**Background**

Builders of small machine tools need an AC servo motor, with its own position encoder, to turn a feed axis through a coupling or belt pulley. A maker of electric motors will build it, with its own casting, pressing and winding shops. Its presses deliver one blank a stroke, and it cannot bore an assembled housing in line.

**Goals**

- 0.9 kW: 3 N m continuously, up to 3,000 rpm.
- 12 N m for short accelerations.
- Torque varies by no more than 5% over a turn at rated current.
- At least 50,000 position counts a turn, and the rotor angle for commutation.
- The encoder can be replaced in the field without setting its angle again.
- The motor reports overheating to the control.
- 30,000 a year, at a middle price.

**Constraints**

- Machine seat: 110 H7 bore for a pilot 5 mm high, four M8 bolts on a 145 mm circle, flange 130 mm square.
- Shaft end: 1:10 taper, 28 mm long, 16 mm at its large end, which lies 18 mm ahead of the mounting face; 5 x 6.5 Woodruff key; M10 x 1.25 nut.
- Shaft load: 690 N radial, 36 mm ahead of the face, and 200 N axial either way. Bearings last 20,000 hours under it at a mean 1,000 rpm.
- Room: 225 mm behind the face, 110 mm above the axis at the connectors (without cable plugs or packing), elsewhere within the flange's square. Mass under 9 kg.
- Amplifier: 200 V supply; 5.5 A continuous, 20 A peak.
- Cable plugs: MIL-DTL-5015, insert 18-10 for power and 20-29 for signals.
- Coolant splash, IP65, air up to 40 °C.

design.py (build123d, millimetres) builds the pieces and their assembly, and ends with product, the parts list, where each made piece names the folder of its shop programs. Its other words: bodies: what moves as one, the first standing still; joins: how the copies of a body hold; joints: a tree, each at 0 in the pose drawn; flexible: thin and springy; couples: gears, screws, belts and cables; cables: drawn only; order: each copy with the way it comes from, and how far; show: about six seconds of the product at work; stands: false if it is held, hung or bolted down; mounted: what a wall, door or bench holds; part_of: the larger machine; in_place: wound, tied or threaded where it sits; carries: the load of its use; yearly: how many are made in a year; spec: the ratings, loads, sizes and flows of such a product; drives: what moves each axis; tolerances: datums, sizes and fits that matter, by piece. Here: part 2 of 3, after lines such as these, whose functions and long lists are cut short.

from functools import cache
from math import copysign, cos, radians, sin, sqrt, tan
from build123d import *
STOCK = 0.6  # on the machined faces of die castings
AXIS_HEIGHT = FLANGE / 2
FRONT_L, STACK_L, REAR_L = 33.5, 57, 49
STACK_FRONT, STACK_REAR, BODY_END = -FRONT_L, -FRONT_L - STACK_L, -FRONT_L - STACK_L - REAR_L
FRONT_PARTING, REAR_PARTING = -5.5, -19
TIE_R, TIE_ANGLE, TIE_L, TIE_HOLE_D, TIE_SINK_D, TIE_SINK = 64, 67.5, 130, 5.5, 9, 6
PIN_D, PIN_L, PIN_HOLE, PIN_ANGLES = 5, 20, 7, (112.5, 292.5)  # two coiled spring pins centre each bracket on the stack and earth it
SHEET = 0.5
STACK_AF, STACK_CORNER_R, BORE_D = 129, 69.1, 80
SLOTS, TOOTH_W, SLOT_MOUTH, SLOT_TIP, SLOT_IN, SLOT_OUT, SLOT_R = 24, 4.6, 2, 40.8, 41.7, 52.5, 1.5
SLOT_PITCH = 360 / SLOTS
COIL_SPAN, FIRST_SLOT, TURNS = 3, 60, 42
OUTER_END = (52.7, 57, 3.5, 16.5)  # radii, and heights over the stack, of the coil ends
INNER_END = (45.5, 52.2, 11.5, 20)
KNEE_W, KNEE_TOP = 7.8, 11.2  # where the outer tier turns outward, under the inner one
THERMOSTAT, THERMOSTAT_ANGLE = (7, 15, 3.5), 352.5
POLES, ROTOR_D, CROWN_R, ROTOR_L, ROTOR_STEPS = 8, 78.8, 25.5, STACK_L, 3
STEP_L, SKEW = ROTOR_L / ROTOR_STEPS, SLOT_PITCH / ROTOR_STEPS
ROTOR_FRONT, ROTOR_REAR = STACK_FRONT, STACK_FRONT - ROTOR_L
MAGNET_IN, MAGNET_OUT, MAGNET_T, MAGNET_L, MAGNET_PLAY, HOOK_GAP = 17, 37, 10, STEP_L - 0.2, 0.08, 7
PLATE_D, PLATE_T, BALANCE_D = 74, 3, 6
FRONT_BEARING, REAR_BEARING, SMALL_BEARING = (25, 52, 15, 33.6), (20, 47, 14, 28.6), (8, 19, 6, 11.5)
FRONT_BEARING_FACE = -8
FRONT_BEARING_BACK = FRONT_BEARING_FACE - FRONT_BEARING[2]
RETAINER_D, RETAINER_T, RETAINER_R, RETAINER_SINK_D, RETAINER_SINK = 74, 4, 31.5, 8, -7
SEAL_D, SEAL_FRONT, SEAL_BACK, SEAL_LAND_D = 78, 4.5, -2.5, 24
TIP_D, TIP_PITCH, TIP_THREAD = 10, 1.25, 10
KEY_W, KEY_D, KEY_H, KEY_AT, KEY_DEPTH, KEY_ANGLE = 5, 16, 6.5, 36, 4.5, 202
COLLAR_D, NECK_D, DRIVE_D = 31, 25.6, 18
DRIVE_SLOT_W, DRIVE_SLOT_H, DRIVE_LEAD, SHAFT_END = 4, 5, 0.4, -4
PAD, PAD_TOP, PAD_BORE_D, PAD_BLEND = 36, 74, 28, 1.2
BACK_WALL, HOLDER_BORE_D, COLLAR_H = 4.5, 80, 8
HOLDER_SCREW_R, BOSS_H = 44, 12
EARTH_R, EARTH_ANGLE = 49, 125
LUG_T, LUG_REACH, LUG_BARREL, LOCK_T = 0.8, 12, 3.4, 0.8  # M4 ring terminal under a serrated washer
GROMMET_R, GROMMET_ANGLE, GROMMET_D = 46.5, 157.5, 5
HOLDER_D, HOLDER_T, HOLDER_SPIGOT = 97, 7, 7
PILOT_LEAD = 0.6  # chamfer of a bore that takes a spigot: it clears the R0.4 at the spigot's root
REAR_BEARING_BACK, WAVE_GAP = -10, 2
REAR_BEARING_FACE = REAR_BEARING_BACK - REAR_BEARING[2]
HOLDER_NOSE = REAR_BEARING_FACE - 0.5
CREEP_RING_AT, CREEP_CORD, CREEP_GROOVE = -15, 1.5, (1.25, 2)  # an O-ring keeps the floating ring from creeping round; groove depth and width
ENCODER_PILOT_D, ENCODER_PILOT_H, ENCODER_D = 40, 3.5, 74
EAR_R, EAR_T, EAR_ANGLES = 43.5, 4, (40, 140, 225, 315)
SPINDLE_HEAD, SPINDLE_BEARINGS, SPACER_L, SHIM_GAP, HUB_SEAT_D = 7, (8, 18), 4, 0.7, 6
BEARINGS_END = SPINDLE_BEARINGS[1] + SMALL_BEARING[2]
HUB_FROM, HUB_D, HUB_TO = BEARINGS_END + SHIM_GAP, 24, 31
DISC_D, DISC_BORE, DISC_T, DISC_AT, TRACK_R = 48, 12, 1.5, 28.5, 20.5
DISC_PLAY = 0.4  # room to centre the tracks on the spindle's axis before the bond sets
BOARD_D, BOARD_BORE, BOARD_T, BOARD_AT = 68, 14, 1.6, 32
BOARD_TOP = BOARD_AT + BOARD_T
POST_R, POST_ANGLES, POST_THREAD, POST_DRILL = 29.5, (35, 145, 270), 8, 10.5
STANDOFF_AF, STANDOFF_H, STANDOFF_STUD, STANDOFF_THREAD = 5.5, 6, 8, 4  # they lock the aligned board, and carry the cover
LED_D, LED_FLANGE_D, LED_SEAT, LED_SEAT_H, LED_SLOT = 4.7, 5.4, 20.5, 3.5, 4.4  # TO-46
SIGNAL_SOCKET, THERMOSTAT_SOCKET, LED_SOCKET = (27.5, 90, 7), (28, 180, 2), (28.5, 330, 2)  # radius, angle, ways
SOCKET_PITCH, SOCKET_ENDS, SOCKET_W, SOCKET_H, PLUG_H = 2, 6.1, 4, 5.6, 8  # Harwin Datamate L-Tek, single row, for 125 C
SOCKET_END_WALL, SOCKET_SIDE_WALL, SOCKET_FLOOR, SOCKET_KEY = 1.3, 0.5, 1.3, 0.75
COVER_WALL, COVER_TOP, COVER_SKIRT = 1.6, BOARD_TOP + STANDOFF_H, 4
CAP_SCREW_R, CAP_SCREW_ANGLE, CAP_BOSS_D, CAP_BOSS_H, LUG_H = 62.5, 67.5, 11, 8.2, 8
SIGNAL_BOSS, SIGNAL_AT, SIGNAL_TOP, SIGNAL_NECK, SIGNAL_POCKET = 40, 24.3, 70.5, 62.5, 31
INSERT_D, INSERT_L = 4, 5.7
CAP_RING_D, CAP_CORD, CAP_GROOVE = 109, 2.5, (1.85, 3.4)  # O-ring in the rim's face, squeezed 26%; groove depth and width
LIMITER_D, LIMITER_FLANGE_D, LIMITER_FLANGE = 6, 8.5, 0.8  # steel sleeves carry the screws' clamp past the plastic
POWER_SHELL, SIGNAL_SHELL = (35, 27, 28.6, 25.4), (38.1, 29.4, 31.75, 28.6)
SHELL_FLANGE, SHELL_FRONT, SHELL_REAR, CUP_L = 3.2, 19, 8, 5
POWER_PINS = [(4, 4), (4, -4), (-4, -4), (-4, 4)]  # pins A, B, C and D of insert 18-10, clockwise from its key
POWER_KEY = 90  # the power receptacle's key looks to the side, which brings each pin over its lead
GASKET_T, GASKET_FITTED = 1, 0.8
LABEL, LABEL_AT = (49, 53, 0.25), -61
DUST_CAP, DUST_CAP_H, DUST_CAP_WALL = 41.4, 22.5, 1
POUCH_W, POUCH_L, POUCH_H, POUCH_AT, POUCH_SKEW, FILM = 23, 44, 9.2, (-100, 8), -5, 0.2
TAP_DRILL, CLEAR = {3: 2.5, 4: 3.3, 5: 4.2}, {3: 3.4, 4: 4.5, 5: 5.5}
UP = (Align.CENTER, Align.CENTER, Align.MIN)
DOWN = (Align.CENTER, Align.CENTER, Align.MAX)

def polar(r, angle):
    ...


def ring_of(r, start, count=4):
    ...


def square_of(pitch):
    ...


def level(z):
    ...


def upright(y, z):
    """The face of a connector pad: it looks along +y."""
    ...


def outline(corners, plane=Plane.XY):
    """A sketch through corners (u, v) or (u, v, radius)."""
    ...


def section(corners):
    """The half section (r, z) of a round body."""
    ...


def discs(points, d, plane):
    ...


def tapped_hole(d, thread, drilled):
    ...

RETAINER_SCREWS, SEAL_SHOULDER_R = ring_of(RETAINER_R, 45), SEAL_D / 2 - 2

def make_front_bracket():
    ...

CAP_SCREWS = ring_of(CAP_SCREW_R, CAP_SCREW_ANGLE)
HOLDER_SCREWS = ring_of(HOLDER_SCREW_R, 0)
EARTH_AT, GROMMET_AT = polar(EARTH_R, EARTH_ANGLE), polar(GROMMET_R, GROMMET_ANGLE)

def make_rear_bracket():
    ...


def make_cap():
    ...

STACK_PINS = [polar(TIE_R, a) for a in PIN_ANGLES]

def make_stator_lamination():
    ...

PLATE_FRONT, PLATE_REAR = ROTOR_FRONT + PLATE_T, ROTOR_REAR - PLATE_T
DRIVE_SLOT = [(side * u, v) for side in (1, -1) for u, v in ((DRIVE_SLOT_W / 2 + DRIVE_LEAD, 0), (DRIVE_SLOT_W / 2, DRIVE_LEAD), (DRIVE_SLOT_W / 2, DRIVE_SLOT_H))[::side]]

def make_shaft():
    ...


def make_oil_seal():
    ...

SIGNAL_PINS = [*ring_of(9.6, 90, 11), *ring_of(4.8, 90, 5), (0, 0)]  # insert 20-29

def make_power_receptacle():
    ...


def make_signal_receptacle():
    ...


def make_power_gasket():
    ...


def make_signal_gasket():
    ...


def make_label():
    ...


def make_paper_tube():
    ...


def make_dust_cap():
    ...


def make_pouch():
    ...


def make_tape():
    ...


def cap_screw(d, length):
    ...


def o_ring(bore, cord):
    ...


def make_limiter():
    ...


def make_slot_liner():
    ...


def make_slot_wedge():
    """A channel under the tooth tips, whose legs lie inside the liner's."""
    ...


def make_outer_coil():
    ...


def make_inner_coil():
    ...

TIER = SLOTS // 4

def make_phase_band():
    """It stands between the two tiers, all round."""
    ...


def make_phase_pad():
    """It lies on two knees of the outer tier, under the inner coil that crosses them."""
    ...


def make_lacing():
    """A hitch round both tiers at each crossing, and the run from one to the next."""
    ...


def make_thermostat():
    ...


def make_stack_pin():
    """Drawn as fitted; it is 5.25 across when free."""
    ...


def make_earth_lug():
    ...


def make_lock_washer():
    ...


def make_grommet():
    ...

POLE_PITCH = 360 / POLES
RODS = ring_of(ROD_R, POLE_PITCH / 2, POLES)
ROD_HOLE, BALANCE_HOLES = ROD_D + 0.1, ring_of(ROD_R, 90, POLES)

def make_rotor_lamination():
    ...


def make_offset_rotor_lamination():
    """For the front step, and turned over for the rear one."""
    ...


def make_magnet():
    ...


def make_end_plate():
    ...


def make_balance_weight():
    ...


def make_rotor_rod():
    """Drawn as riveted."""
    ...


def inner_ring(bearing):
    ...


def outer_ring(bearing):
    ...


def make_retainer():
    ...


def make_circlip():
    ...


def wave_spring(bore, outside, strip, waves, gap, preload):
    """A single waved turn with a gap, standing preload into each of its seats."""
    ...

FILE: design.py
def make_wave_washer():
    return wave_spring(40.1, 46.9, 0.46, 4, WAVE_GAP, 0.15)


def make_encoder_wave_washer():
    return wave_spring(8.2, 11, 0.12, 3, SHIM_GAP, 0.1)


EARS = [polar(EAR_R, a) for a in EAR_ANGLES]
HOLDER_SEAT = REAR_BEARING_BACK + WAVE_GAP
HOLDER_SPIGOT_D, CREEP_GROOVE_D = HOLDER_BORE_D - 0.02, REAR_BEARING[1] + 2 * CREEP_GROOVE[0]
CREEP_RING_D = CREEP_GROOVE_D - 2 * CREEP_CORD


@cache
def holder_casting():
    """The bearing holder as it leaves the die, which parts at its back face."""
    seat, pilot, spigot, back = REAR_BEARING[1] / 2, ENCODER_PILOT_D / 2, HOLDER_BORE_D / 2, HOLDER_T + STOCK
    with BuildPart() as casting:
        revolve(section([(pilot - 0.8, back), (HOLDER_D / 2, back), (HOLDER_D / 2 - 0.25, -STOCK), (spigot + 0.6, -STOCK, 1), (spigot + 0.35, -HOLDER_SPIGOT), (spigot - 3.4, -HOLDER_SPIGOT, 1),
                         (spigot - 4, 3, 1.5), (seat + 4.2, 3, 1.5), (seat + 3.3, HOLDER_NOSE - STOCK), (seat - 0.25, HOLDER_NOSE - STOCK), (seat - 0.9, HOLDER_SEAT - STOCK, 0.8),
                         (pilot - 0.25, HOLDER_SEAT - STOCK)]), Axis.Z)
        with BuildSketch(level(4)):
            with PolarLocations(32, 6, 0):
                Rectangle(12, 3.2)
        extrude(amount=-9, taper=2.5)
        with BuildSketch(level(back)):  # notch for the grommet
            with Locations(polar(GROMMET_R + 3, GROMMET_ANGLE)):
                SlotCenterToCenter(6, 8, rotation=GROMMET_ANGLE)
        extrude(amount=-HOLDER_T - 2 * STOCK, taper=-2, mode=Mode.SUBTRACT)
    return casting.part


# The turned faces (r, z): outside from the spigot to the flange, inside from the nose through the bearing seat H7 to the encoder's pilot H7
HOLDER_OUTSIDE = [(HOLDER_SPIGOT_D / 2 - 0.6, -HOLDER_SPIGOT), (HOLDER_SPIGOT_D / 2, 0.6 - HOLDER_SPIGOT), (HOLDER_SPIGOT_D / 2, 0), (HOLDER_D / 2 + 2, 0)]
HOLDER_INSIDE = [(REAR_BEARING[1] / 2 + 0.8, HOLDER_NOSE), (REAR_BEARING[1] / 2, HOLDER_NOSE + 0.8), (REAR_BEARING[1] / 2, HOLDER_SEAT), (ENCODER_PILOT_D / 2, HOLDER_SEAT),
                 (ENCODER_PILOT_D / 2, HOLDER_T + 1)]
HOLDER_LEAD = [(ENCODER_PILOT_D / 2 + PILOT_LEAD, HOLDER_T), (ENCODER_PILOT_D / 2 - 1, HOLDER_T - PILOT_LEAD - 1)]


def make_bearing_holder():
    with BuildPart() as holder:
        add(holder_casting())
        split(bisect_by=level(HOLDER_T), keep=Keep.BOTTOM)
        split(bisect_by=level(HOLDER_NOSE), keep=Keep.TOP)
        revolve(section([*HOLDER_OUTSIDE, (HOLDER_D / 2 + 2, -HOLDER_SPIGOT)]), Axis.Z, mode=Mode.SUBTRACT)
        revolve(section([(0, HOLDER_NOSE), *HOLDER_INSIDE, (0, HOLDER_T + 1)]), Axis.Z, mode=Mode.SUBTRACT)
        revolve(section([(0, HOLDER_T), *HOLDER_LEAD, (0, HOLDER_LEAD[1][1])]), Axis.Z, mode=Mode.SUBTRACT)
        extrude(discs([(0, 0)], CREEP_GROOVE_D, level(CREEP_RING_AT)), CREEP_GROOVE[1] / 2, both=True, mode=Mode.SUBTRACT)
        with Locations(*[(*p, HOLDER_T) for p in HOLDER_SCREWS]):
            Hole(CLEAR[4] / 2, HOLDER_T + 0.1)
        with Locations(*[(*p, HOLDER_T) for p in EARS]):
            CounterSinkHole(2, 2.3, HOLDER_T + 0.1, 90)
    return holder.part


# ================================================================ Encoder

COUPLING_D, COUPLING_T, COUPLING_LUG = 26, 3, 4.8
LUG_FROM, LUG_TO, FLANK_T, FLANK_PROUD, FLANK_H = 3.8, 12.4, 1.6, 0.3, 3
LEAF_TIP, LEAF_ROOT, LEAF_T, LEAF_SLIT, RIB_R, LEAF_PRELOAD = 4.4, 11, 1.2, 1, 0.7, 0.15


def make_coupling():
    """Two lugs on each face, at right angles. Each lies with a rigid flank on one wall of its slot, and a leaf presses on the other wall with 7 N and follows up wear.
    The flanks lift off at 0.12 N m; the encoder takes 0.026 at the motor's hardest acceleration."""
    flank = DRIVE_SLOT_W / 2
    slit, leaf, rib = flank - FLANK_T, flank - FLANK_T - LEAF_SLIT, (LEAF_TIP + RIB_R + 0.2, RIB_R - flank - LEAF_PRELOAD)
    top, back, side, land = COUPLING_T / 2 + COUPLING_LUG, leaf - LEAF_T, flank - FLANK_PROUD, COUPLING_T / 2 + FLANK_H
    with BuildPart() as lugs:
        extrude(outline([(LUG_FROM, back - 0.5), (LUG_TO, back - 0.5), (LUG_TO, side), (LUG_FROM, side)]), top, taper=0.5)
        mirror(about=Plane.YZ)
    with BuildPart() as slits:  # a U round each leaf, through lug and disc
        gap = outline([(LEAF_TIP - LEAF_SLIT, back - 1.4, 0.4), (LEAF_ROOT, back - 1.4, 0.4), (LEAF_ROOT, back, 0.4), (LEAF_TIP, back), (LEAF_TIP, leaf), (LEAF_ROOT, leaf, 0.4),
                       (LEAF_ROOT, slit, 0.4), (LEAF_TIP - LEAF_SLIT, slit, 0.3)])
        extrude(gap, top + 1, both=True, taper=-0.5)
        mirror(about=Plane.YZ)
    with BuildPart() as lands:  # flank and rib have no draft, and a lead-in at the top
        extrude(outline([(side - 0.2, 0), (flank, 0), (flank, land), (side - 0.2, top - 0.3)], Plane.YZ.offset(LUG_FROM + 0.2)), DRIVE_D / 2 + 0.5 - LUG_FROM)
        with Locations(rib):
            Cylinder(RIB_R, top - 1.2, align=UP)
        with Locations((*rib, top - 1.2)):
            Cone(RIB_R, RIB_R - 0.5, 1, align=UP)
        mirror(about=Plane.YZ)
    with BuildPart() as coupling:
        extrude(discs([(0, 0)], COUPLING_D, Plane.XY), COUPLING_T / 2, both=True, taper=1)
        for face in (Rot(Y=180), Rot(Z=90)):
            add(face * lugs.part)
            add(face * slits.part, mode=Mode.SUBTRACT)
            add(face * lands.part)
    return coupling.part


POSTS = [polar(POST_R, a) for a in POST_ANGLES]
BASE_FLOOR, BASE_BOSS_TOP, BOARD_SEAT_D = HOLDER_T + 3, BEARINGS_END + 1.3, BOARD_D + 0.3
ENCODER_SPIGOT_D = ENCODER_PILOT_D - 0.02


@cache
def encoder_casting():
    """The encoder's base as it leaves the die, which parts at its mounting face."""
    face, top, r, seat, pilot = HOLDER_T - STOCK, BOARD_TOP + STOCK, ENCODER_D / 2, SMALL_BEARING[1] / 2, ENCODER_PILOT_D / 2
    nose = HOLDER_T - ENCODER_PILOT_H
    with BuildPart() as casting:
        revolve(section([(seat - 0.25, HOLDER_T), (pilot - 3.3, HOLDER_T, 0.8), (pilot - 3, nose), (pilot + 0.4, nose), (pilot + 0.6, face), (r, face), (r - 0.6, top), (r - 3.7, top),
                         (r - 4.5, BASE_FLOOR, 1.5), (seat + 3.6, BASE_FLOOR, 1.5), (seat + 3, BASE_BOSS_TOP, 0.8), (seat - 2.1, BASE_BOSS_TOP), (seat - 2, BEARINGS_END - STOCK),
                         (seat - 0.9, BEARINGS_END - STOCK)]), Axis.Z)
        with BuildSketch(level(face)):
            for angle in EAR_ANGLES:
                with Locations(polar(EAR_R - 2, angle)):
                    SlotCenterToCenter(4, 10, rotation=angle)
                with Locations(polar(EAR_R - 6, angle)):
                    Rectangle(7, 10, rotation=angle)
        extrude(amount=EAR_T + STOCK, taper=2)
        with BuildSketch(level(BASE_FLOOR - 1)):
            for angle in POST_ANGLES:
                with Locations(polar(POST_R + 1, angle)):
                    SlotCenterToCenter(2, 7.8, rotation=angle)
        extrude(amount=BOARD_AT + STOCK - BASE_FLOOR + 1, taper=1.5)
        # tower for the LED, slotted for its leads
        extrude(discs([(TRACK_R, 0)], 10, level(BASE_FLOOR - 1)), LED_SEAT + LED_SEAT_H - BASE_FLOOR + 1, taper=2)
        with BuildSketch(level(BASE_FLOOR + 1.5)):
            with Locations((TRACK_R + 3, 0)):
                SlotCenterToCenter(6, LED_SLOT - 0.6)
        extrude(amount=LED_SEAT + LED_SEAT_H - BASE_FLOOR, taper=-2, mode=Mode.SUBTRACT)
    return casting.part


BASE_OUTSIDE = [(ENCODER_SPIGOT_D / 2 - 0.5, HOLDER_T - ENCODER_PILOT_H), (ENCODER_SPIGOT_D / 2, HOLDER_T - ENCODER_PILOT_H + 0.5), (ENCODER_SPIGOT_D / 2, HOLDER_T), (EAR_R + 8, HOLDER_T)]
SMALL_SEAT_D = SMALL_BEARING[1] + 0.02  # the outer rings are bonded in
BASE_INSIDE = [(SMALL_SEAT_D / 2 + 0.4, HOLDER_T), (SMALL_SEAT_D / 2, HOLDER_T + 0.4), (SMALL_SEAT_D / 2, BEARINGS_END), (8, BEARINGS_END), (8, BASE_BOSS_TOP + 1)]
LED_HOLE_D = LED_FLANGE_D + 0.1


def make_encoder_base():
    with BuildPart() as base:
        add(encoder_casting())
        split(bisect_by=level(BOARD_TOP), keep=Keep.BOTTOM)
        revolve(section([*BASE_OUTSIDE, (BASE_OUTSIDE[-1][0], BASE_OUTSIDE[0][1])]), Axis.Z, mode=Mode.SUBTRACT)
        revolve(section([(0, HOLDER_T), *BASE_INSIDE, (0, BASE_INSIDE[-1][1])]), Axis.Z, mode=Mode.SUBTRACT)
        extrude(discs([(0, 0)], BOARD_SEAT_D, level(BOARD_AT)), BOARD_T + 1, mode=Mode.SUBTRACT)
        extrude(discs(EARS, CLEAR[4], level(HOLDER_T)), EAR_T + 1, mode=Mode.SUBTRACT)
        extrude(discs([(TRACK_R, 0)], LED_HOLE_D, level(LED_SEAT)), LED_SEAT_H + 1, mode=Mode.SUBTRACT)
        with Locations(*[(*p, BOARD_AT) for p in POSTS]):
            add(tapped_hole(3, POST_THREAD, POST_DRILL), mode=Mode.SUBTRACT)
    return base.part


SPINDLE_SEAT_D, HUB_JOURNAL_D = SMALL_BEARING[0] - 0.02, HUB_SEAT_D - 0.02  # rings and hub slide on, and are bonded under the wave washer's load
SPINDLE = [(HUB_JOURNAL_D / 2 - 0.4, HUB_TO), (HUB_JOURNAL_D / 2, HUB_TO - 0.7), (HUB_JOURNAL_D / 2, HUB_FROM), (SPINDLE_SEAT_D / 2 - 0.3, HUB_FROM), (SPINDLE_SEAT_D / 2, HUB_FROM - 0.3),
           (SPINDLE_SEAT_D / 2, SPINDLE_BEARINGS[0]), (5.5, SPINDLE_BEARINGS[0]), (5.5, SPINDLE_HEAD), (DRIVE_D / 2 - 0.4, SPINDLE_HEAD), (DRIVE_D / 2, SPINDLE_HEAD - 0.4), (DRIVE_D / 2, 0)]


def make_encoder_spindle():
    with BuildPart() as spindle:
        revolve(section([(0, HUB_TO), *SPINDLE, (0, 0)]), Axis.Z)
        extrude(section(DRIVE_SLOT), DRIVE_D, both=True, mode=Mode.SUBTRACT)
    return spindle.part


SPACER_D, SPACER_BORE = SMALL_BEARING[1] - 0.1, 16


def make_bearing_spacer():
    with BuildPart() as spacer:
        Cylinder(SPACER_D / 2, SPACER_L, align=UP)
        Hole(SPACER_BORE / 2)
    return spacer.part


HUB_L, HUB_FACE, HUB_NOSE_D, HUB_NOSE = HUB_TO - HUB_FROM, DISC_AT - HUB_FROM, 11, 1.3
HUB_SPIGOT_D = DISC_BORE - DISC_PLAY
HUB = [(HUB_SPIGOT_D / 2 - 0.3, HUB_L), (HUB_SPIGOT_D / 2, HUB_L - 0.3), (HUB_SPIGOT_D / 2, HUB_FACE), (HUB_D / 2, HUB_FACE), (HUB_D / 2, HUB_NOSE), (HUB_NOSE_D / 2, HUB_NOSE), (HUB_NOSE_D / 2, 0)]


def make_disc_hub():
    with BuildPart() as hub:
        revolve(section([(HUB_SEAT_D / 2, HUB_L), *HUB, (HUB_SEAT_D / 2, 0)]), Axis.Z)
    return hub.part


def make_code_disc():
    """The flat on its rim marks the zero of the pole track, and is set parallel to the spindle's slot."""
    with BuildPart() as disc:
        Cylinder(DISC_D / 2, DISC_T, align=UP)
        Hole(DISC_BORE / 2)
        split(bisect_by=Plane.YZ.offset(DISC_D / 2 - 0.5), keep=Keep.BOTTOM)
    return disc.part


LED_LEAD, LED_LEAD_PITCH = 3.5, 2.54


def make_led():
    """Both leads pass the header in glass: the can, which seats on the earthed base, is neither anode nor cathode."""
    with BuildPart() as led:
        revolve(section([(0, 0), (LED_FLANGE_D / 2, 0), (LED_FLANGE_D / 2, 0.4), (LED_D / 2, 0.4), (LED_D / 2, 4.5), (1.9, 4.5), (1.9, 6.2, 1.6), (0, 6.2)]), Axis.Z)
        with GridLocations(0, LED_LEAD_PITCH, 1, 2):
            Cylinder(0.25, LED_LEAD, align=DOWN)
    return led.part


def make_receiver():
    with BuildPart() as chip:
        Box(5, 5, 0.9, align=DOWN)
    return chip.part


def make_encoder_board():
    with BuildPart() as board:
        Cylinder(BOARD_D / 2, BOARD_T, align=UP)
        Hole(BOARD_BORE / 2)
        with Locations(*POSTS):
            Hole(1.6)
    return board.part


def socket_length(ways):
    return SOCKET_PITCH * (ways - 1) + SOCKET_ENDS


def socket_pocket(ways, grip=0):
    """Two cut corners let the plug in one way round only."""
    x, y = socket_length(ways) / 2 - SOCKET_END_WALL + grip, SOCKET_W / 2 - SOCKET_SIDE_WALL + grip
    return outline([(x, y), (-x, y), (-x, SOCKET_KEY - y), (SOCKET_KEY - x, -y), (x - SOCKET_KEY, -y), (x, SOCKET_KEY - y)], level(SOCKET_FLOOR))


def socket(ways):
    with BuildPart() as header:
        Box(socket_length(ways), SOCKET_W, SOCKET_H, align=UP)
        extrude(socket_pocket(ways), SOCKET_H, mode=Mode.SUBTRACT)
    return header.part


def plug(ways):
    with BuildPart() as housing:
        extrude(socket_pocket(ways, 0.01), PLUG_H - SOCKET_FLOOR)
        with Locations((0, 0, PLUG_H - 1)):
            Box(socket_length(ways), SOCKET_W, 1, align=UP)
    return housing.part


def on_board(place):
    """A socket lies along the board's rim."""
    return Pos(*polar(*place[:2])) * Rot(Z=place[1] - 90)


COVER_H, COVER_R = COVER_TOP - BOARD_TOP, ENCODER_D / 2 - 0.1


@cache
def cover_room():
    """The inside of the encoder's cover, with a pocket over each standoff."""
    with BuildPart() as room:
        revolve(section([(0, -COVER_SKIRT), (COVER_R + 0.2, -COVER_SKIRT), (COVER_R, COVER_H - COVER_WALL, 0.8), (0, COVER_H - COVER_WALL)]), Axis.Z)
        extrude(discs(POSTS, 7.6, level(0)), STANDOFF_H, taper=1.5)
    return room.part


def make_encoder_cover():
    with BuildPart() as cover:
        revolve(section([(0, -COVER_SKIRT), (COVER_R + COVER_WALL + 0.2, -COVER_SKIRT), (COVER_R + COVER_WALL, COVER_H, 2.4), (0, COVER_H)]), Axis.Z)
        extrude(discs(POSTS, 10.4, level(COVER_H)), STANDOFF_H + COVER_WALL - COVER_H, taper=5)
        add(cover_room(), mode=Mode.SUBTRACT)
        extrude(discs(POSTS, CLEAR[3], level(STANDOFF_H)), COVER_WALL, mode=Mode.SUBTRACT)
        with BuildSketch(level(COVER_H - COVER_WALL)):
            for place in (SIGNAL_SOCKET, THERMOSTAT_SOCKET):
                with Locations(on_board(place)):
                    RectangleRounded(socket_length(place[2]) + 2, SOCKET_W + 2, 1)
        extrude(amount=COVER_WALL, taper=-2, mode=Mode.SUBTRACT)
    return cover.part


# ================================================================ Small standard parts


def make_insert():
    with BuildPart() as insert:
        Cylinder(INSERT_D / 2, INSERT_L, align=DOWN)
        Hole(1.5)
    return insert.part


def make_standoff():
    with BuildPart() as standoff:
        with BuildSketch():
            RegularPolygon(STANDOFF_AF / 2, 6, major_radius=False)
        extrude(amount=STANDOFF_H)
        Cylinder(1.5, STANDOFF_STUD, align=DOWN)
        chamfer(standoff.edges().group_by(Axis.Z)[0], 0.4)
        with Locations((0, 0, STANDOFF_H)):
            Hole(1.5, STANDOFF_THREAD + 0.3)
    return standoff.part


def make_key():
    """Woodruff key 5 x 6.5, lying on its side."""
    with BuildPart() as key:
        with BuildSketch():
            Circle(KEY_D / 2)
            split(bisect_by=Plane.XZ.offset(KEY_H - KEY_D / 2), keep=Keep.BOTTOM)
        extrude(amount=KEY_W)
    return key.part


def make_shaft_nut():
    with BuildPart() as nut:
        with BuildSketch():
            RegularPolygon(8, 6, major_radius=False)
        extrude(amount=8.4)
        revolve(section([(TIP_D / 2, 0), (7.9, 0), (9.4, 1.1), (9.4, 7.3), (7.9, 8.4), (TIP_D / 2, 8.4)]), Axis.Z, mode=Mode.INTERSECT)
    return nut.part


def make_shaft_washer():
    with BuildPart() as washer:
        Cylinder(10, 2, align=UP)
        Hole(5.25)
    return washer.part


# ================================================================ Places

MOTOR = Plane((0, 0, AXIS_HEIGHT), x_dir=(0, 1, 0), z_dir=(1, 0, 0)).location
REAR = Plane((BODY_END, 0, AXIS_HEIGHT), x_dir=(0, -1, 0), z_dir=(-1, 0, 0)).location
ROTOR, SPINDLE_END = MOTOR * Rot(Z=KEY_ANGLE), REAR * Rot(Z=180 - KEY_ANGLE)
STACK = MOTOR * Pos(Z=STACK_FRONT - STACK_L / 2)
COIL_ENDS = [STACK * Rot(Z=FIRST_SLOT - SLOT_PITCH / 2) * Rot(X=flip) * Pos(Z=STACK_L / 2) for flip in (0, 180)]
POWER = REAR * upright(PAD_TOP + GASKET_FITTED, REAR_PARTING).location * Rot(Z=POWER_KEY)
SIGNAL = REAR * upright(SIGNAL_TOP + GASKET_FITTED, SIGNAL_AT).location
UNDER_FLANGE = Pos(Z=-(GASKET_T + GASKET_FITTED) / 2)
EARTH = REAR * Pos(*EARTH_AT, -BOSS_H) * Rot(Z=EARTH_ANGLE - 90) * Rot(X=180)
THERMOSTAT_AT = MOTOR * Rot(Z=THERMOSTAT_ANGLE) * Pos((INNER_END[0] + INNER_END[1]) / 2, 0, STACK_REAR - INNER_END[3]) * Rot(X=180)
LED_AT = REAR * Pos(TRACK_R, 0, LED_SEAT)
SIGNAL_PLUG, THERMOSTAT_PLUG = (REAR * Pos(Z=BOARD_TOP) * on_board(place) for place in (SIGNAL_SOCKET, THERMOSTAT_SOCKET))
LED_PLUG = REAR * Pos(Z=BOARD_AT) * on_board(LED_SOCKET) * Rot(Y=180)
POUCH = Pos(POUCH_AT[0], 0, AXIS_HEIGHT) * Rot(X=45) * Pos(0, POUCH_AT[1], STACK_AF / 2 + 0.3) * Rot(Z=POUCH_SKEW)
STATOR_SHEETS, STEP_SHEETS = round(STACK_L / SHEET), round(STEP_L / SHEET)
FRONT_STEP, MIDDLE_STEP, REAR_STEP = STEPS = [ROTOR * Pos(Z=ROTOR_FRONT - STEP_L * (k + 0.5)) * Rot(Y=flip) for k, flip in enumerate((0, 0, 180))]
STEP_SHEET_AT = [Pos(Z=STEP_L / 2 - SHEET * (k + 1)) for k in range(STEP_SHEETS)]


def slot_angle(slot):
    return FIRST_SLOT + SLOT_PITCH * slot


if __name__ == "__main__":
    stator_lamination, rotor_lamination, liner, wedge = make_stator_lamination(), make_rotor_lamination(), make_slot_liner(), make_slot_wedge()
    outer_coil, inner_coil, stack_pin, band, pad, lacing = make_outer_coil(), make_inner_coil(), make_stack_pin(), make_phase_band(), make_phase_pad(), make_lacing()
    offset_lamination, weight, standoff, limiter = make_offset_rotor_lamination(), make_balance_weight(), make_standoff(), make_limiter()
    magnet, rod, end_plate, insert = make_magnet(), make_rotor_rod(), make_end_plate(), make_insert()
    small_inner, small_outer, small_socket, small_plug = inner_ring(SMALL_BEARING), outer_ring(SMALL_BEARING), socket(2), plug(2)
    m3x5, m3x10, m4x10, m4x16, m4x20, tie_bolt = (cap_screw(*size) for size in ((3, 5), (3, 10), (4, 10), (4, 16), (4, 20), (5, TIE_L)))
    assembly = Compound(children=[
        MOTOR * make_front_bracket(),  # Front bracket-1
        REAR * make_rear_bracket(),  # Rear bracket-1
        *[MOTOR * Pos(*p, -TIE_SINK) * tie_bolt for p in ring_of(TIE_R, TIE_ANGLE)],  # Tie bolt
        *[STACK * Pos(*p, side * (STACK_L / 2 + PIN_HOLE - 0.5 - PIN_L / 2) - PIN_L / 2) * stack_pin for side in (1, -1) for p in STACK_PINS],  # Stack pin
        *[MOTOR * Pos(Z=STACK_FRONT - SHEET * (k + 1)) * stator_lamination for k in range(STATOR_SHEETS)],  # Stator lamination
        *[STACK * Rot(Z=slot_angle(k)) * liner for k in range(SLOTS)],  # Slot liner
        *[STACK * Rot(Z=slot_angle(k)) * wedge for k in range(SLOTS)],  # Slot wedge
        *[STACK * Rot(Z=slot_angle(4 * k + COIL_SPAN / 2)) * outer_coil for k in range(TIER)],  # Outer stator coil
        *[STACK * Rot(Z=slot_angle(4 * k + 2 + COIL_SPAN / 2)) * inner_coil for k in range(TIER)],  # Inner stator coil
        *[end * band for end in COIL_ENDS],  # Phase band
        *[end * Rot(Z=360 / TIER * k) * Pos(Z=KNEE_TOP) * pad for end in COIL_ENDS for k in range(TIER)],  # Phase pad
        *[end * lacing for end in COIL_ENDS],  # Lacing cord
        THERMOSTAT_AT * make_thermostat(),  # Thermostat-1
        EARTH * make_earth_lug(),  # Earth lug-1
        EARTH * Pos(Z=LUG_T) * make_lock_washer(),  # Earth washer-1
        EARTH * Pos(Z=LUG_T + LOCK_T) * m4x10,  # Earth screw-1
        REAR * Pos(GROMMET_AT) * make_grommet(),  # Grommet-1
        ROTOR * make_shaft(),  # Shaft-1
        *[ROTOR * place * end_plate for place in (Pos(Z=ROTOR_FRONT), Pos(Z=PLATE_REAR))],  # Rotor end plate
        *[MIDDLE_STEP * place * rotor_lamination for place in STEP_SHEET_AT],  # Rotor lamination
        *[step * place * offset_lamination for step, places in ((FRONT_STEP, STEP_SHEET_AT), (REAR_STEP, STEP_SHEET_AT[::-1])) for place in places],  # Offset rotor lamination
        *[step * Rot(Z=POLE_PITCH * k + skew) * Pos((MAGNET_IN + MAGNET_OUT) / 2, 0, -MAGNET_L / 2) * magnet for step, skew in zip(STEPS, (SKEW, 0, SKEW)) for k in range(POLES)],  # Rotor magnet

        *[ROTOR * Pos(*BALANCE_HOLES[0], z) * weight for z in (ROTOR_FRONT, PLATE_REAR)],  # Balance weight
        *[ROTOR * Pos(*p, PLATE_FRONT) * rod for p in RODS],  # Rotor rod
        MOTOR * Pos(Z=FRONT_BEARING_BACK) * inner_ring(FRONT_BEARING),  # Front bearing inner ring-1
        MOTOR * Pos(Z=FRONT_BEARING_BACK) * outer_ring(FRONT_BEARING),  # Front bearing outer ring-1
        ROTOR * Pos(Z=FRONT_BEARING_FACE) * make_circlip(),  # Circlip-1
        MOTOR * Pos(Z=FRONT_BEARING_BACK - RETAINER_T) * make_retainer(),  # Bearing retainer-1
        *[MOTOR * Pos(*p, RETAINER_SINK) * m4x20 for p in RETAINER_SCREWS],  # Retainer screw
        MOTOR * Pos(Z=SEAL_BACK) * make_oil_seal(),  # Oil seal-1
        REAR * Pos(Z=REAR_BEARING_FACE) * inner_ring(REAR_BEARING),  # Rear bearing inner ring-1
        REAR * Pos(Z=REAR_BEARING_FACE) * outer_ring(REAR_BEARING),  # Rear bearing outer ring-1
        REAR * Pos(Z=REAR_BEARING_BACK) * make_wave_washer(),  # Wave washer-1
        REAR * make_bearing_holder(),  # Bearing holder-1
        REAR * Pos(Z=CREEP_RING_AT) * o_ring(CREEP_RING_D, CREEP_CORD),  # Anti-creep O-ring-1
        *[REAR * Pos(*p, HOLDER_T) * m4x16 for p in HOLDER_SCREWS],  # Holder screw
        SPINDLE_END * Pos(Z=SHAFT_END / 2) * make_coupling(),  # Encoder coupling-1
        REAR * make_encoder_base(),  # Encoder base-1
        *[REAR * Pos(*p, HOLDER_T + EAR_T) * m4x10 for p in EARS],  # Encoder screw
        SPINDLE_END * make_encoder_spindle(),  # Encoder spindle-1
        *[REAR * Pos(Z=z) * small_inner for z in SPINDLE_BEARINGS],  # Encoder bearing inner ring
        *[REAR * Pos(Z=z) * small_outer for z in SPINDLE_BEARINGS],  # Encoder bearing outer ring
        REAR * Pos(Z=SPINDLE_BEARINGS[1] - SPACER_L) * make_bearing_spacer(),  # Bearing spacer-1
        SPINDLE_END * Pos(Z=BEARINGS_END) * make_encoder_wave_washer(),  # Encoder wave washer-1
        SPINDLE_END * Pos(Z=HUB_FROM) * make_disc_hub(),  # Disc hub-1
        SPINDLE_END * Pos(Z=DISC_AT) * make_code_disc(),  # Encoder disc-1
        LED_AT * make_led(),  # Encoder LED-1
        REAR * Pos(Z=BOARD_AT) * make_encoder_board(),  # Encoder board-1
        REAR * Pos(TRACK_R, 0, BOARD_AT) * make_receiver(),  # Photodiode array-1
        SIGNAL_PLUG * socket(SIGNAL_SOCKET[2]),  # Signal socket-1
        SIGNAL_PLUG * plug(SIGNAL_SOCKET[2]),  # Signal plug-1
        THERMOSTAT_PLUG * small_socket,  # Thermostat socket-1
        THERMOSTAT_PLUG * small_plug,  # Thermostat plug-1
        LED_PLUG * small_socket,  # LED socket-1
        LED_PLUG * small_plug,  # LED plug-1
        *[REAR * Pos(*p, BOARD_TOP) * standoff for p in POSTS],  # Board standoff
        REAR * Pos(Z=BOARD_TOP) * make_encoder_cover(),  # Encoder cover-1
        *[REAR * Pos(*p, BOARD_TOP + STANDOFF_H + COVER_WALL) * m3x5 for p in POSTS],  # Cover screw
        REAR * Pos(Z=CAP_GROOVE[0] / 2) * o_ring(CAP_RING_D, CAP_CORD),  # Cap O-ring-1
        REAR * make_cap(),  # Red cap-1
        *[REAR * Pos(*p, CAP_BOSS_H) * limiter for p in CAP_SCREWS],  # Compression limiter
        *[REAR * Pos(*p, CAP_BOSS_H + LIMITER_FLANGE) * m4x16 for p in CAP_SCREWS],  # Cap screw
        *[SIGNAL * Pos(*p, -GASKET_FITTED) * insert for p in square_of(SIGNAL_SHELL[1])],  # Insert
        SIGNAL * UNDER_FLANGE * make_signal_gasket(),  # Signal gasket-1
        SIGNAL * make_signal_receptacle(),  # Signal receptacle-1
        *[SIGNAL * Pos(*p, SHELL_FLANGE) * m3x10 for p in square_of(SIGNAL_SHELL[1])],  # Signal receptacle screw
        POWER * UNDER_FLANGE * make_power_gasket(),  # Power gasket-1
        POWER * make_power_receptacle(),  # Power receptacle-1
        *[POWER * Pos(*p, SHELL_FLANGE) * m3x10 for p in square_of(POWER_SHELL[1])],  # Power receptacle screw
        Pos(LABEL_AT, 0, AXIS_HEIGHT + STACK_AF / 2) * Rot(Z=90) * make_label(),  # Rating label-1
        SIGNAL * Pos(Z=SHELL_FLANGE + SHELL_FRONT + DUST_CAP_WALL - DUST_CAP_H) * make_dust_cap(),  # Dust cap-1
        POWER * Pos(Z=SHELL_FLANGE + 3) * make_paper_tube(),  # Paper tube-1
        POUCH * make_pouch(),  # Pouch-1
        POUCH * make_tape(),  # Tape-1
        POUCH * Pos(0, -9.3, FILM) * Rot(Z=30) * make_shaft_nut(),  # Shaft nut-1
        POUCH * Pos(0, 10.2, FILM) * make_shaft_washer(),  # Shaft washer-1
        POUCH * Pos(0, 2, FILM + 2) * make_key(),  # Woodruff key-1
    ])


# ================================================================ Leads


def at(place, point, way):
    """A point of a lead and its direction there, given in a piece's coordinates."""
    here = (place * Pos(point)).position
    heading = ((place * Pos(Vector(point) + Vector(way))).position - here).normalized()
    return ["frame", [round(v, 2) for v in here], [round(v, 3) for v in heading]]


def lead(d, finish, start, corners, end):
    """A lead that sweeps from start through the corners, given in the rear bracket's coordinates, to end."""
    points = [Vector(start[1]), *((REAR * Pos(corner)).position for corner in corners), Vector(end[1])]
    sweep = [at(Location(), here, (here - before).normalized() + (after - here).normalized()) for before, here, after in zip(points, points[1:], points[2:])]
    return {"d": d, "finish": finish, "through": [start, *sweep, end]}


def coil_tail(slot, way):
    """Where a coil's wire leaves (way 1) or enters (-1) its rear end."""
    r0, r1, _, high = OUTER_END if slot % 4 in (0, 3) else INNER_END
    return at(MOTOR * Rot(Z=slot_angle(slot)), ((r0 + r1) / 2, 0, STACK_REAR - high), (0, 0, -way))


def jumper(first, last, height, radii):
    """A link between two coils, in a glass-fibre sleeve. It arches past the tails between them; links from the outer tier pass over those from the inner."""
    run = [at(MOTOR * Rot(Z=slot_angle(s)), (r, 0, STACK_REAR - height), (0, 1, 0)) for s, r in zip((first + 0.7, last - 0.7), radii)]
    return {"d": 2.4, "finish": "#e8dcb0 plastic", "through": [coil_tail(first, 1), *run, coil_tail(last, -1)]}


def power_lead(pin, finish, corners, end):
    """With a loop of slack, so that the receptacle lifts out to be soldered. The joint is sleeved, and the loop is laced clear of the rotor."""
    return lead(2.2, finish, at(POWER, (*POWER_PINS[pin], -SHELL_REAR - CUP_L), (0, 0, -1)), corners, end)


def signal_wire(way, pin, finish):
    """With a loop of slack, so that the cap draws back far enough to reach the plugs."""
    x, cup = SOCKET_PITCH * (way - (SIGNAL_SOCKET[2] - 1) / 2), (SIGNAL * Pos(*pin, -SHELL_REAR - CUP_L)).position
    turn = (REAR.inverse() * Pos(cup)).position
    return {"d": 1.1, "finish": finish, "through": [
        at(SIGNAL_PLUG, (x, 0, PLUG_H), (0, 0, 1)), at(REAR, (x, 22, 47), (0, -1, 0)), at(REAR, (x, 0, 46), (0, -1, 0)), at(REAR, (x, -6, 52), (0, 0, 1)), at(REAR, (x, 0, 58), (0, 1, 0)),
        at(REAR, (x, 32, 57), (0, 1, 0)), at(REAR, (x, 44.5, 42.5), (0, 0, -1)), at(REAR, (turn.X, 52, turn.Z), (0, 1, 0)), at(SIGNAL, (*pin, -SHELL_REAR - CUP_L), (0, 0, 1))]}


def thermostat_wire(side):
    """Double insulated for 600 V; its outer layer ends at the plug's back. It keeps inside the ring of the links, clear of them and of the rotor's way in."""
    through, inside = REAR * Pos(GROMMET_AT) * Rot(Z=GROMMET_ANGLE), MOTOR * Rot(Z=THERMOSTAT_ANGLE + 17)
    return {"d": 1.4, "finish": "white plastic", "through": [
        at(THERMOSTAT_AT, (side - 1.5, -THERMOSTAT[1] / 2, THERMOSTAT[2] / 2), (0, -1, 0)), at(inside, (42.3 + 0.6 * side, 0, STACK_REAR - 24 - side), (-0.2, 1, -0.5)),
        at(through, (0.5 * side - 4.5, 1.5 + 0.7 * side, -18), (0.3, -0.5, 1)), at(through, (0, 0.72 * side, -COLLAR_H - 3), (0, 0, 1)), at(through, (0.5 * side, 0.6 * side, 40), (0, 0, 1)),
        at(THERMOSTAT_PLUG, (9 + side, 7.5, PLUG_H + 10 + side), (-0.77, -0.64, 0)), at(THERMOSTAT_PLUG, (-side * SOCKET_PITCH / 2, 0, PLUG_H), (0, 0, -1))]}


def led_wire(side):
    """With a loop on the cup's floor, so that the board is plugged in, or laid aside, outside the cup."""
    loop = [at(REAR * Rot(Z=angle), (r, 0, BASE_FLOOR + 2.5 + 0.6 * side), way) for r, angle, way in (
        (29.5, 342, (0, -1, 0)), (29.5, 318, (0, -1, 0)), (28, 297, (-0.6, -1, 0)), (22.5, 288, (-1, 0, 0)), (17.5, 302, (0, 1, 0)), (22.5, 325, (1, 0.6, 0.2)))]
    return {"d": 0.8, "finish": "red plastic" if side > 0 else "black plastic", "through": [
        at(LED_AT, (0, side * LED_LEAD_PITCH / 2, -LED_LEAD), (0, 0, -1)), at(LED_AT, (4.5, side * LED_LEAD_PITCH / 2, -7.3), (1, 0, 0)), *loop,
        at(LED_PLUG, (-side * SOCKET_PITCH / 2, 0, PLUG_H), (0, 0, -1))]}


def copies(name, count, first=1):
    return [f"{name}-{k}" for k in range(first, count + 1)]


def made(name, material, finish, **more):
    return {name: {"folder": name.lower().replace(" ", "_"), "material": material, "finish": finish, **more}}


def put(names, way, travel, **more):
    return {"put": [names] if isinstance(names, str) else names, "from": way, "travel": travel, **more}


FRONT, BACK, ABOVE, SLOPE = [1, 0, 0], [-1, 0, 0], [0, 0, 1], [0, -0.7071, 0.7071]
STATOR_STACK, OFFSET_SHEETS = copies("Stator lamination", STATOR_SHEETS), copies("Offset rotor lamination", 2 * STEP_SHEETS)
STEP_STACKS = [OFFSET_SHEETS[:STEP_SHEETS], copies("Rotor lamination", STEP_SHEETS), OFFSET_SHEETS[STEP_SHEETS:]]
STEP_MAGNETS = [copies("Rotor magnet", POLES * (k + 1), POLES * k + 1) for k in range(ROTOR_STEPS)]
ROTOR_STACK = [sheet for stack in STEP_STACKS for sheet in stack]
OUTER_WEDGES, INNER_WEDGES = ([f"Slot wedge-{slot + 1}" for slot in range(SLOTS) if slot % 4 in tier] for tier in ((0, 3), (1, 2)))
COILS = [f"{'Inner' if k % 2 else 'Outer'} stator coil-{k // 2 + 1}" for k in range(2 * TIER)]  # coil k starts in slot 2 k
COIL_WIRE = {"bought": f"enamelled copper wire 2 x 0.71 class F, {TURNS} turns, 127 V 4.6 A three-phase winding", "material": "copper", "finish": "copper", "grams": 75}
BLACK_SCREW = {"finish": "blackened steel"}
DATAMATE = {"material": "PPS-GF40", "finish": "black plastic"}

product = {
    "name": "AC servo motor with encoder, 0.9 kW",
    "yearly": 30000,
    "part_of": "feed axis of a machine tool",
    "stands": False,
    "mounted": ["Front bracket-1"],
    "pieces": {
        **made("Front bracket", "aluminium A380", "aluminium", inside="black paint"),  # only its machined faces are bright; all cast faces are painted black
        **made("Rear bracket", "aluminium A380", "black paint"),  # its machined seats and the earth pad stay bare
        **made("Stator lamination", "electrical steel M400-50A", "black paint"),  # the stack is painted as one, on its outside only
        **made("Slot liner", "PET", "#efe8d0 plastic"),  # liners, wedges, bands and pads are a class F polyester laminate
        **made("Slot wedge", "PET", "#d8c690 plastic"),
        **made("Phase band", "PET", "#efe8d0 plastic", flexible=True),
        **made("Phase pad", "PET", "#efe8d0 plastic"),
        **made("Shaft", "alloy steel 42CrMo4", "steel"),
        **made("Rotor lamination", "electrical steel M400-50A", "steel"),
        **made("Offset rotor lamination", "electrical steel M400-50A", "steel"),
        **made("Rotor end plate", "stainless steel 304", "stainless steel"),
        **made("Rotor rod", "stainless steel 304", "stainless steel", set=True),
        **made("Bearing retainer", "mild steel S235", "zinc steel"),
        **made("Bearing holder", "aluminium A380", "aluminium"),
        **made("Encoder coupling", "PPSU", "#d9c9a0 plastic"),
        **made("Encoder base", "aluminium A380", "aluminium"),
        **made("Encoder spindle", "stainless steel 303", "stainless steel"),
        **made("Bearing spacer", "aluminium 6061-T6", "aluminium"),
        **made("Disc hub", "stainless steel 430", "stainless steel"),  # ferritic: it grows with heat nearly as the glass disc that is bonded to it
        **made("Encoder board", "FR4", "#1d6b3a plastic"),
        **made("Encoder cover", "PBT-GF30", "black plastic"),
        **made("Red cap", "PA6-GF30", "#d8281e plastic"),
        **made("Rating label", "PET", "#e6d27a plastic"),
        **made("Dust cap", "LDPE", "#d5d8d6 plastic", flexible=True),
        "Outer stator coil": COIL_WIRE,
        "Inner stator coil": COIL_WIRE,
        "Rotor magnet": {"bought": f"ground La-Co ferrite magnet, 0.44 T, 350 kA/m, {MAGNET_OUT - MAGNET_IN:g} x {MAGNET_T} x {MAGNET_L:g}", "material": "ferrite", "finish": "#3a3a3e paint", "grams": 19},
        "Balance weight": {"bought": f"knurled brass balancing plug {BALANCE_D} x {PLATE_T}, sold in steps of 0.1 g", "material": "brass", "finish": "brass", "grams": 0.7},
        "Lacing cord": {"bought": "braided polyester lacing tape 1.5 wide, class F", "material": "fabric", "finish": "#f2efe4 paint", "grams": 1, "flexible": True},
        "Thermostat": {"bought": "bimetal winding thermostat, opens at 130 C, 250 V 2.5 A, in two sleeves for reinforced insulation, 4 kV", "finish": "white plastic", "grams": 2},
        "Stack pin": {"bought": f"coiled spring pin ISO 8750 {PIN_D} x {PIN_L}", "material": "spring steel", "finish": "steel", "grams": 2},
        "Tie bolt": {"bought": f"long socket cap screw M5 x {TIE_L}, class 12.9", "material": "alloy steel 42CrMo4", "grams": 22, **BLACK_SCREW,
                     "threads": [{"male": True, "d": 5, "pitch": 0.8, "from": [0, 0, 22 - TIE_L], "to": [0, 0, -TIE_L]}]},
        # Every screw and tie bolt but the earth screw goes in with medium thread lock, which also seals the tie bolts' open threads
        **{name: {"bought": "ISO4762 M4x10", **BLACK_SCREW} for name in ("Encoder screw", "Earth screw")},
        **{name: {"bought": "ISO4762 M4x16", **BLACK_SCREW} for name in ("Holder screw", "Cap screw")},
        **{name: {"bought": "ISO4762 M3x10", **BLACK_SCREW} for name in ("Signal receptacle screw", "Power receptacle screw")},
        "Retainer screw": {"bought": "ISO4762 M4x20", **BLACK_SCREW},
        "Cover screw": {"bought": "ISO4762 M3x5", **BLACK_SCREW},
        "Board standoff": {"bought": f"hexagon standoff M3 x {STANDOFF_H}, male and female", "material": "brass", "finish": "nickel", "grams": 1.5,
                           "threads": [{"male": True, "d": 3, "pitch": 0.5, "from": [0, 0, 0], "to": [0, 0, -STANDOFF_STUD]},
                                       {"male": False, "d": 3, "pitch": 0.5, "from": [0, 0, STANDOFF_H], "to": [0, 0, STANDOFF_H - STANDOFF_THREAD]}]},
        "Compression limiter": {"bought": f"flanged knurled compression limiter for M4, {LIMITER_D} x {CAP_BOSS_H}", "material": "mild steel S235", "grams": 1, **BLACK_SCREW},
        "Insert": {"bought": f"INSERT M3x{INSERT_L}"},
        # The bearings are sealed and greased for life; the two on the shaft have C3 clearance
        **{f"{name} bearing {ring} ring": {"bought": f"BEARING {size}"} for name, size in (("Front", 6205), ("Rear", 6204), ("Encoder", 698)) for ring in ("inner", "outer")},
        "Circlip": {"bought": "circlip DIN 471 25 x 1.2", "material": "spring steel", "finish": "blackened steel", "grams": 2, "flexible": True},
        "Wave washer": {"bought": "bearing preload wave washer for a 47 bore, 3.8 high when free, 130 N at 2", "material": "spring steel", "finish": "steel", "grams": 2, "flexible": True},
        "Encoder wave washer": {"bought": "bearing preload wave washer 8.2 x 11 x 0.12, 1.3 high when free, 10 N at 0.7", "material": "spring steel", "finish": "steel", "grams": 0.05, "flexible": True},
        "Oil seal": {"bought": "radial shaft oil seal 24 x 78 x 7, NBR on a steel case", "material": "rubber NBR", "finish": "#2a2a28 rubber", "grams": 35},  # a seal maker's special size
        "Anti-creep O-ring": {"bought": f"ORING {CREEP_RING_D:g}x{CREEP_CORD}", "material": "rubber NBR"},
        "Cap O-ring": {"bought": f"ORING {CAP_RING_D}x{CAP_CORD}", "material": "rubber NBR"},
        "Grommet": {"bought": "rubber grommet for a 5 hole, bore 3", "material": "rubber NBR", "finish": "black rubber", "grams": 0.3},
        "Earth lug": {"bought": "ring terminal M4 for 1.5 mm2", "material": "copper", "finish": "tin", "grams": 0.7},
        "Earth washer": {"bought": "serrated lock washer DIN 6798 A 4.3", "material": "spring steel", "finish": "zinc steel", "grams": 0.15},
        "Encoder disc": {"bought": "chrome-on-glass encoder code disc 48 x 12, 1024 lines with nonius tracks", "material": "glass", "finish": "chrome", "grams": 6},
        "Encoder LED": {"bought": "infrared LED 850 nm with collimating lens, TO-46 with isolated can, 1.5 V 20 mA, to 125 C", "finish": "brass", "grams": 0.4},
        "Photodiode array": {"bought": "phased photodiode array for optical encoders, QFN32 5 x 5, 3.3 V, to 125 C", "finish": "black plastic", "grams": 0.1},
        "Signal socket": {"bought": "Harwin Datamate L-Tek M80-8770722 socket, 7 ways, 2 A, to 125 C", "grams": 0.7, **DATAMATE},
        "Signal plug": {"bought": "Harwin Datamate L-Tek M80-8980705 keyed plug, 7 ways, 2 A, to 125 C", "grams": 0.6, **DATAMATE},
        **{f"{name} socket": {"bought": "Harwin Datamate L-Tek M80-8770222 socket, 2 ways, 2 A, to 125 C", "grams": 0.3, **DATAMATE} for name in ("Thermostat", "LED")},
        **{f"{name} plug": {"bought": "Harwin Datamate L-Tek M80-8980205 keyed plug, 2 ways, 2 A, to 125 C", "grams": 0.2, **DATAMATE} for name in ("Thermostat", "LED")},
        "Power receptacle": {"bought": "MS3102A18-10P connector, 4 pins, 500 V 23 A", "material": "aluminium", "finish": "#26281f paint", "grams": 38},
        "Signal receptacle": {"bought": "MS3102A20-29P connector, 17 pins, 13 A", "material": "aluminium", "finish": "#26281f paint", "grams": 48},
        "Power gasket": {"bought": "flange gasket for shell 18, NBR 1 mm", "material": "rubber NBR", "finish": "black rubber", "grams": 0.8},
        "Signal gasket": {"bought": "flange gasket for shell 20, NBR 1 mm", "material": "rubber NBR", "finish": "black rubber", "grams": 1},
        # Packing and accessories: tube, dust cap, tape and pouch come off before the motor is fitted
        "Paper tube": {"bought": "kraft paper tube 34 x 28.5 x 40", "material": "card", "finish": "#c49a4a paint", "grams": 7},
        "Pouch": {"bought": "clear polyester film pouch", "material": "PET", "finish": "clear", "grams": 0.8, "flexible": True},
        "Tape": {"bought": "masking tape 18 wide", "material": "card", "finish": "#cfc79a paint", "grams": 0.2, "flexible": True},
        "Shaft nut": {"bought": "ISO4032 M10x1.25"},
        "Shaft washer": {"bought": "ISO7089 M10"},
        "Woodruff key": {"bought": "Woodruff key DIN 6888 5 x 6.5", "material": "steel C45", "finish": "steel", "grams": 3},
    },
    "bodies": {
        "frame": ["Front bracket-1"],
        "rotor": ["Shaft-1", *ROTOR_STACK, *copies("Rotor end plate", 2), *copies("Rotor magnet", POLES * ROTOR_STEPS), *copies("Rotor rod", POLES), *copies("Balance weight", 2), "Circlip-1",
                  "Front bearing inner ring-1", "Rear bearing inner ring-1", "Encoder coupling-1"],  # the coupling also slides along its slots
        "encoder spindle": ["Encoder spindle-1", *copies("Encoder bearing inner ring", 2), "Encoder wave washer-1", "Disc hub-1", "Encoder disc-1"],
    },
    "joints": [{"name": "shaft", "type": "hinge", "on": "frame", "moves": "rotor", "at": [FRONT_BEARING_BACK, 0, AXIS_HEIGHT], "axis": FRONT},
               {"name": "encoder", "type": "hinge", "on": "frame", "moves": "encoder spindle", "at": [BODY_END - SPINDLE_BEARINGS[1], 0, AXIS_HEIGHT], "axis": FRONT}],
    "couples": [{"follows": "encoder", "drive": "shaft", "ratio": 1, "between": ["Encoder spindle-1", "Encoder coupling-1"]}],
    # 168 turns a phase round 0.62 mWb a pole give 0.71 N m/A with hot magnets: 3.27 N m at 4.6 A, of which seal, bearings and iron take 0.2.
    # The three steps leave 0.2% of cogging and 2.5% of ripple. At 3,000 rpm the winding makes 130 V between phases when hot and 154 V when cold, within the 200 V amplifier's reach.
    "drives": [{"joint": "shaft", "by": ["Inner stator coil-1", "Rotor magnet-1"], "rated": 3, "peak": 12, "speed": 18000, "brake": False}],
    "joins": [
        # TIG seams along the corners tie every stator sheet to the next, and the spring pins earth the stack to both brackets; the seams are dressed flush
        *[[a, b, "weld"] for a, b in zip(STATOR_STACK, STATOR_STACK[1:])],
        *[[pin, seat, "press"] for pins, seats in ((copies("Stack pin", 2), (STATOR_STACK[0], "Front bracket-1")), (copies("Stack pin", 4, 3), (STATOR_STACK[-1], "Rear bracket-1")))
          for pin in pins for seat in seats],
        # varnish seals the stack, and holds the winding and its insulation; liquid gasket seals both brackets' mouths
        *[[a, b, "glue"] for a, b in zip(["Front bracket-1", *STATOR_STACK], [*STATOR_STACK, "Rear bracket-1"])],
        *[[liner, STATOR_STACK[0], "glue"] for liner in copies("Slot liner", SLOTS)],
        *[[name, f"Slot liner-{2 * k + 1}", "glue"] for k, name in enumerate(COILS)],
        *[[f"Slot wedge-{(2 * k + side) % SLOTS + 1}", name, "glue"] for k, name in enumerate(COILS) for side in (0, COIL_SPAN)],
        *[[band, "Outer stator coil-1", "glue"] for band in copies("Phase band", 2)],
        *[[pad, f"Outer stator coil-{(k if k < TIER else -k) % TIER + 1}", "glue"] for k, pad in enumerate(copies("Phase pad", 2 * TIER))],
        *[[cord, "Inner stator coil-1", "tie"] for cord in copies("Lacing cord", 2)],
        ["Thermostat-1", "Inner stator coil-5", "glue"],
        # resin bonds the rotor's sheets and magnets, and retaining compound the core to its seat
        *[[a, b, "glue"] for a, b in zip(ROTOR_STACK, ROTOR_STACK[1:])],
        *[[magnet, stack[STEP_SHEETS // 2], "glue"] for magnets, stack in zip(STEP_MAGNETS, STEP_STACKS) for magnet in magnets],
        *[[name, "Shaft-1", "glue"] for name in (*ROTOR_STACK, "Rotor end plate-2")], ["Rotor end plate-1", "Shaft-1", "press"],
        *[[rod, "Rotor end plate-2", "stake"] for rod in copies("Rotor rod", POLES)],
        *[[f"Balance weight-{k}", f"Rotor end plate-{k}", "press"] for k in (1, 2)],
        ["Front bearing inner ring-1", "Shaft-1", "press"], ["Rear bearing inner ring-1", "Shaft-1", "press"], ["Circlip-1", "Shaft-1", "snap"],
        ["Anti-creep O-ring-1", "Rear bearing outer ring-1", "press"],  # it grips against turning only: the ring slides under the wave washer
        ["Anti-creep O-ring-1", "Bearing holder-1", "snap"], ["Oil seal-1", "Front bracket-1", "press"], ["Grommet-1", "Rear bracket-1", "press"],
        *[[name, "Encoder spindle-1", "glue"] for name in (*copies("Encoder bearing inner ring", 2), "Disc hub-1")], ["Encoder disc-1", "Disc hub-1", "glue"],
        *[[ring, "Encoder base-1", "glue"] for ring in copies("Encoder bearing outer ring", 2)], ["Encoder LED-1", "Encoder base-1", "glue"],
        *[[f"{name}-1", "Encoder board-1", "solder"] for name in ("Photodiode array", "Signal socket", "Thermostat socket", "LED socket")],
        *[[f"{name} plug-1", f"{name} socket-1", "press"] for name in ("Signal", "Thermostat", "LED")],  # held by a friction latch at each end of the socket
        *[[insert, "Red cap-1", "press"] for insert in copies("Insert", 4)],  # knurled and set hot
        *[[limiter, "Red cap-1", "press"] for limiter in copies("Compression limiter", 4)],
        ["Rating label-1", STATOR_STACK[STATOR_SHEETS // 2], "glue"], ["Dust cap-1", "Signal receptacle-1", "press"], ["Paper tube-1", "Power receptacle-1", "press"],
        ["Shaft nut-1", "Pouch-1", "rests"], ["Shaft washer-1", "Pouch-1", "rests"], ["Woodruff key-1", "Shaft washer-1", "rests"],  # shut loose in the pouch
        ["Tape-1", "Pouch-1", "glue"], ["Tape-1", "Rear bracket-1", "glue"],
    ],
    # Power: 127 V, 4.6 A three-phase (18 A at peak torque) from the machine's PWM amplifier, on pins A, B, C of the power receptacle;
    #   leads of 1.5 mm2 go to U, V, W, four coils in series each, which meet in a star. Pin D is earth, on a lug of its own.
    # Encoder: 5 V, 0.1 A from the control, with the request pair, the data pair and the shield, from the signal receptacle to J1 of the board.
    #   The board makes 3.3 V, feeds the LED from J3 and reads the thermostat on J2. The wires to all three plugs are 26 AWG, in ETFE for 150 C.
    # There is no brake or fan. Breaker and stop button are the machine's: the button opens the amplifier's contactor and shorts the phases.
    "cables": [
        power_lead(0, "red plastic", [(-4, 51, -23), (-16, 40, -17), (-30, 34, -15), (-37, 42, -21)], coil_tail(0, -1)),
        power_lead(2, "black plastic", [(15, 52, -12), (28, 40, -12), (24, 36, -16), (10, 42, -21)], coil_tail(2, -1)),
        power_lead(1, "white plastic", [(5, 53, -24), (14, 43, -26), (28, 34, -23), (33, 41, -24)], coil_tail(4, -1)),
        power_lead(3, "green plastic", [(-4, 49, -17), (1, 45, -16), (5, 49, -14), (0, 55, -10)], at(EARTH, (LUG_REACH, 0, LUG_BARREL / 2), (-1, 0, 0))),
        *[jumper(slot, slot + COIL_SPAN, *((31, (55, 48.5)) if slot % 4 == 3 else (27, (52.5, 51)))) for slot in range(COIL_SPAN, SLOTS - 4, 2)],
        jumper(SLOTS - 3, SLOTS - 1, 26, (52, 53)), jumper(SLOTS - 1, SLOTS + 1, 26, (53, 50)),  # the star point
        *[signal_wire(way, pin, f"{colour} plastic") for way, (pin, colour) in enumerate(zip(
            sorted(SIGNAL_PINS[3:9] + SIGNAL_PINS[-1:]), ("red", "black", "blue", "white", "orange", "yellow", "green")))],
        thermostat_wire(1), thermostat_wire(-1), led_wire(1), led_wire(-1),
    ],
    "order": [
        put("Front bracket-1", BACK, 50),
        {"group": "stator", "steps": [
            *[put(name, BACK, 10) for name in STATOR_STACK],  # on a mandrel in the bore, clocked by a slot, and welded there
            put(copies("Stack pin", 2), FRONT, 20),
            put(copies("Stack pin", 4, 3), BACK, 20),
            put(copies("Slot liner", SLOTS), BACK, 65),
            {"put": copies("Outer stator coil", TIER), "in_place": "wound"},  # both tiers are wound on a former and drawn in through the slots' mouths
            put(OUTER_WEDGES, BACK, 80),
            {"put": copies("Phase band", 2), "in_place": "wound"},
            put(copies("Phase pad", TIER), FRONT, 15),
            put(copies("Phase pad", 2 * TIER, TIER + 1), BACK, 15),
            {"put": copies("Inner stator coil", TIER), "in_place": "wound"},
            put(INNER_WEDGES, BACK, 85),
            {"put": copies("Lacing cord", 2), "in_place": "tied"},
            put("Thermostat-1", BACK, 10)]},  # then the links are laced on, and the winding is varnished and passes its surge and 1,500 V tests
        put("@stator", BACK, 30),
        {"group": "rear end", "steps": [put("Rear bracket-1", BACK, 10), put("Earth lug-1", FRONT, 45), put("Earth washer-1", FRONT, 45), put("Earth screw-1", FRONT, 55), put("Grommet-1", BACK, 15)]},
        put("@rear end", BACK, 35),
        put(copies("Tie bolt", 4), FRONT, 145),
        put("Power gasket-1", ABOVE, 10),  # the leads are soldered and laced while the holder's bore is still open
        put("Power receptacle-1", ABOVE, 20),
        put(copies("Power receptacle screw", 4), ABOVE, 30),
        {"group": "core", "steps": [  # on a keyed arbor, whose pins go through the rod holes; riveting draws the core tight
            put("Rotor end plate-1", BACK, 10),
            *[step for stack, magnets in zip(STEP_STACKS, STEP_MAGNETS) for step in (*(put(name, BACK, 10) for name in stack), put(magnets, BACK, 25))],
            put("Rotor end plate-2", BACK, 10),
            put(copies("Rotor rod", POLES), FRONT, 70)]},
        {"group": "rotor", "steps": [
            put("Shaft-1", BACK, 10),
            put("@core", BACK, 110),
            put("Balance weight-1", FRONT, 10),  # magnetised, then balanced to G2.5 in two planes, with plugs in the holes that the machine names
            put("Balance weight-2", BACK, 10),
            put("Bearing retainer-1", FRONT, 90),
            put(["Front bearing inner ring-1", "Front bearing outer ring-1"], FRONT, 85),  # both bearings are pressed on by their inner rings
            put("Circlip-1", FRONT, 70),
            put(["Rear bearing inner ring-1", "Rear bearing outer ring-1"], BACK, 30)]},
        put("@rotor", BACK, 205),  # between centres, which hold the air gap against the magnets' pull; two guide studs lead the retainer
        put(copies("Retainer screw", 4), FRONT, 35),
        put("Oil seal-1", FRONT, 65),
        {"group": "holder", "steps": [put("Bearing holder-1", BACK, 10), put("Wave washer-1", FRONT, 20), put("Anti-creep O-ring-1", FRONT, 15)]},  # the O-ring keeps the washer in
        put("@holder", BACK, 35),
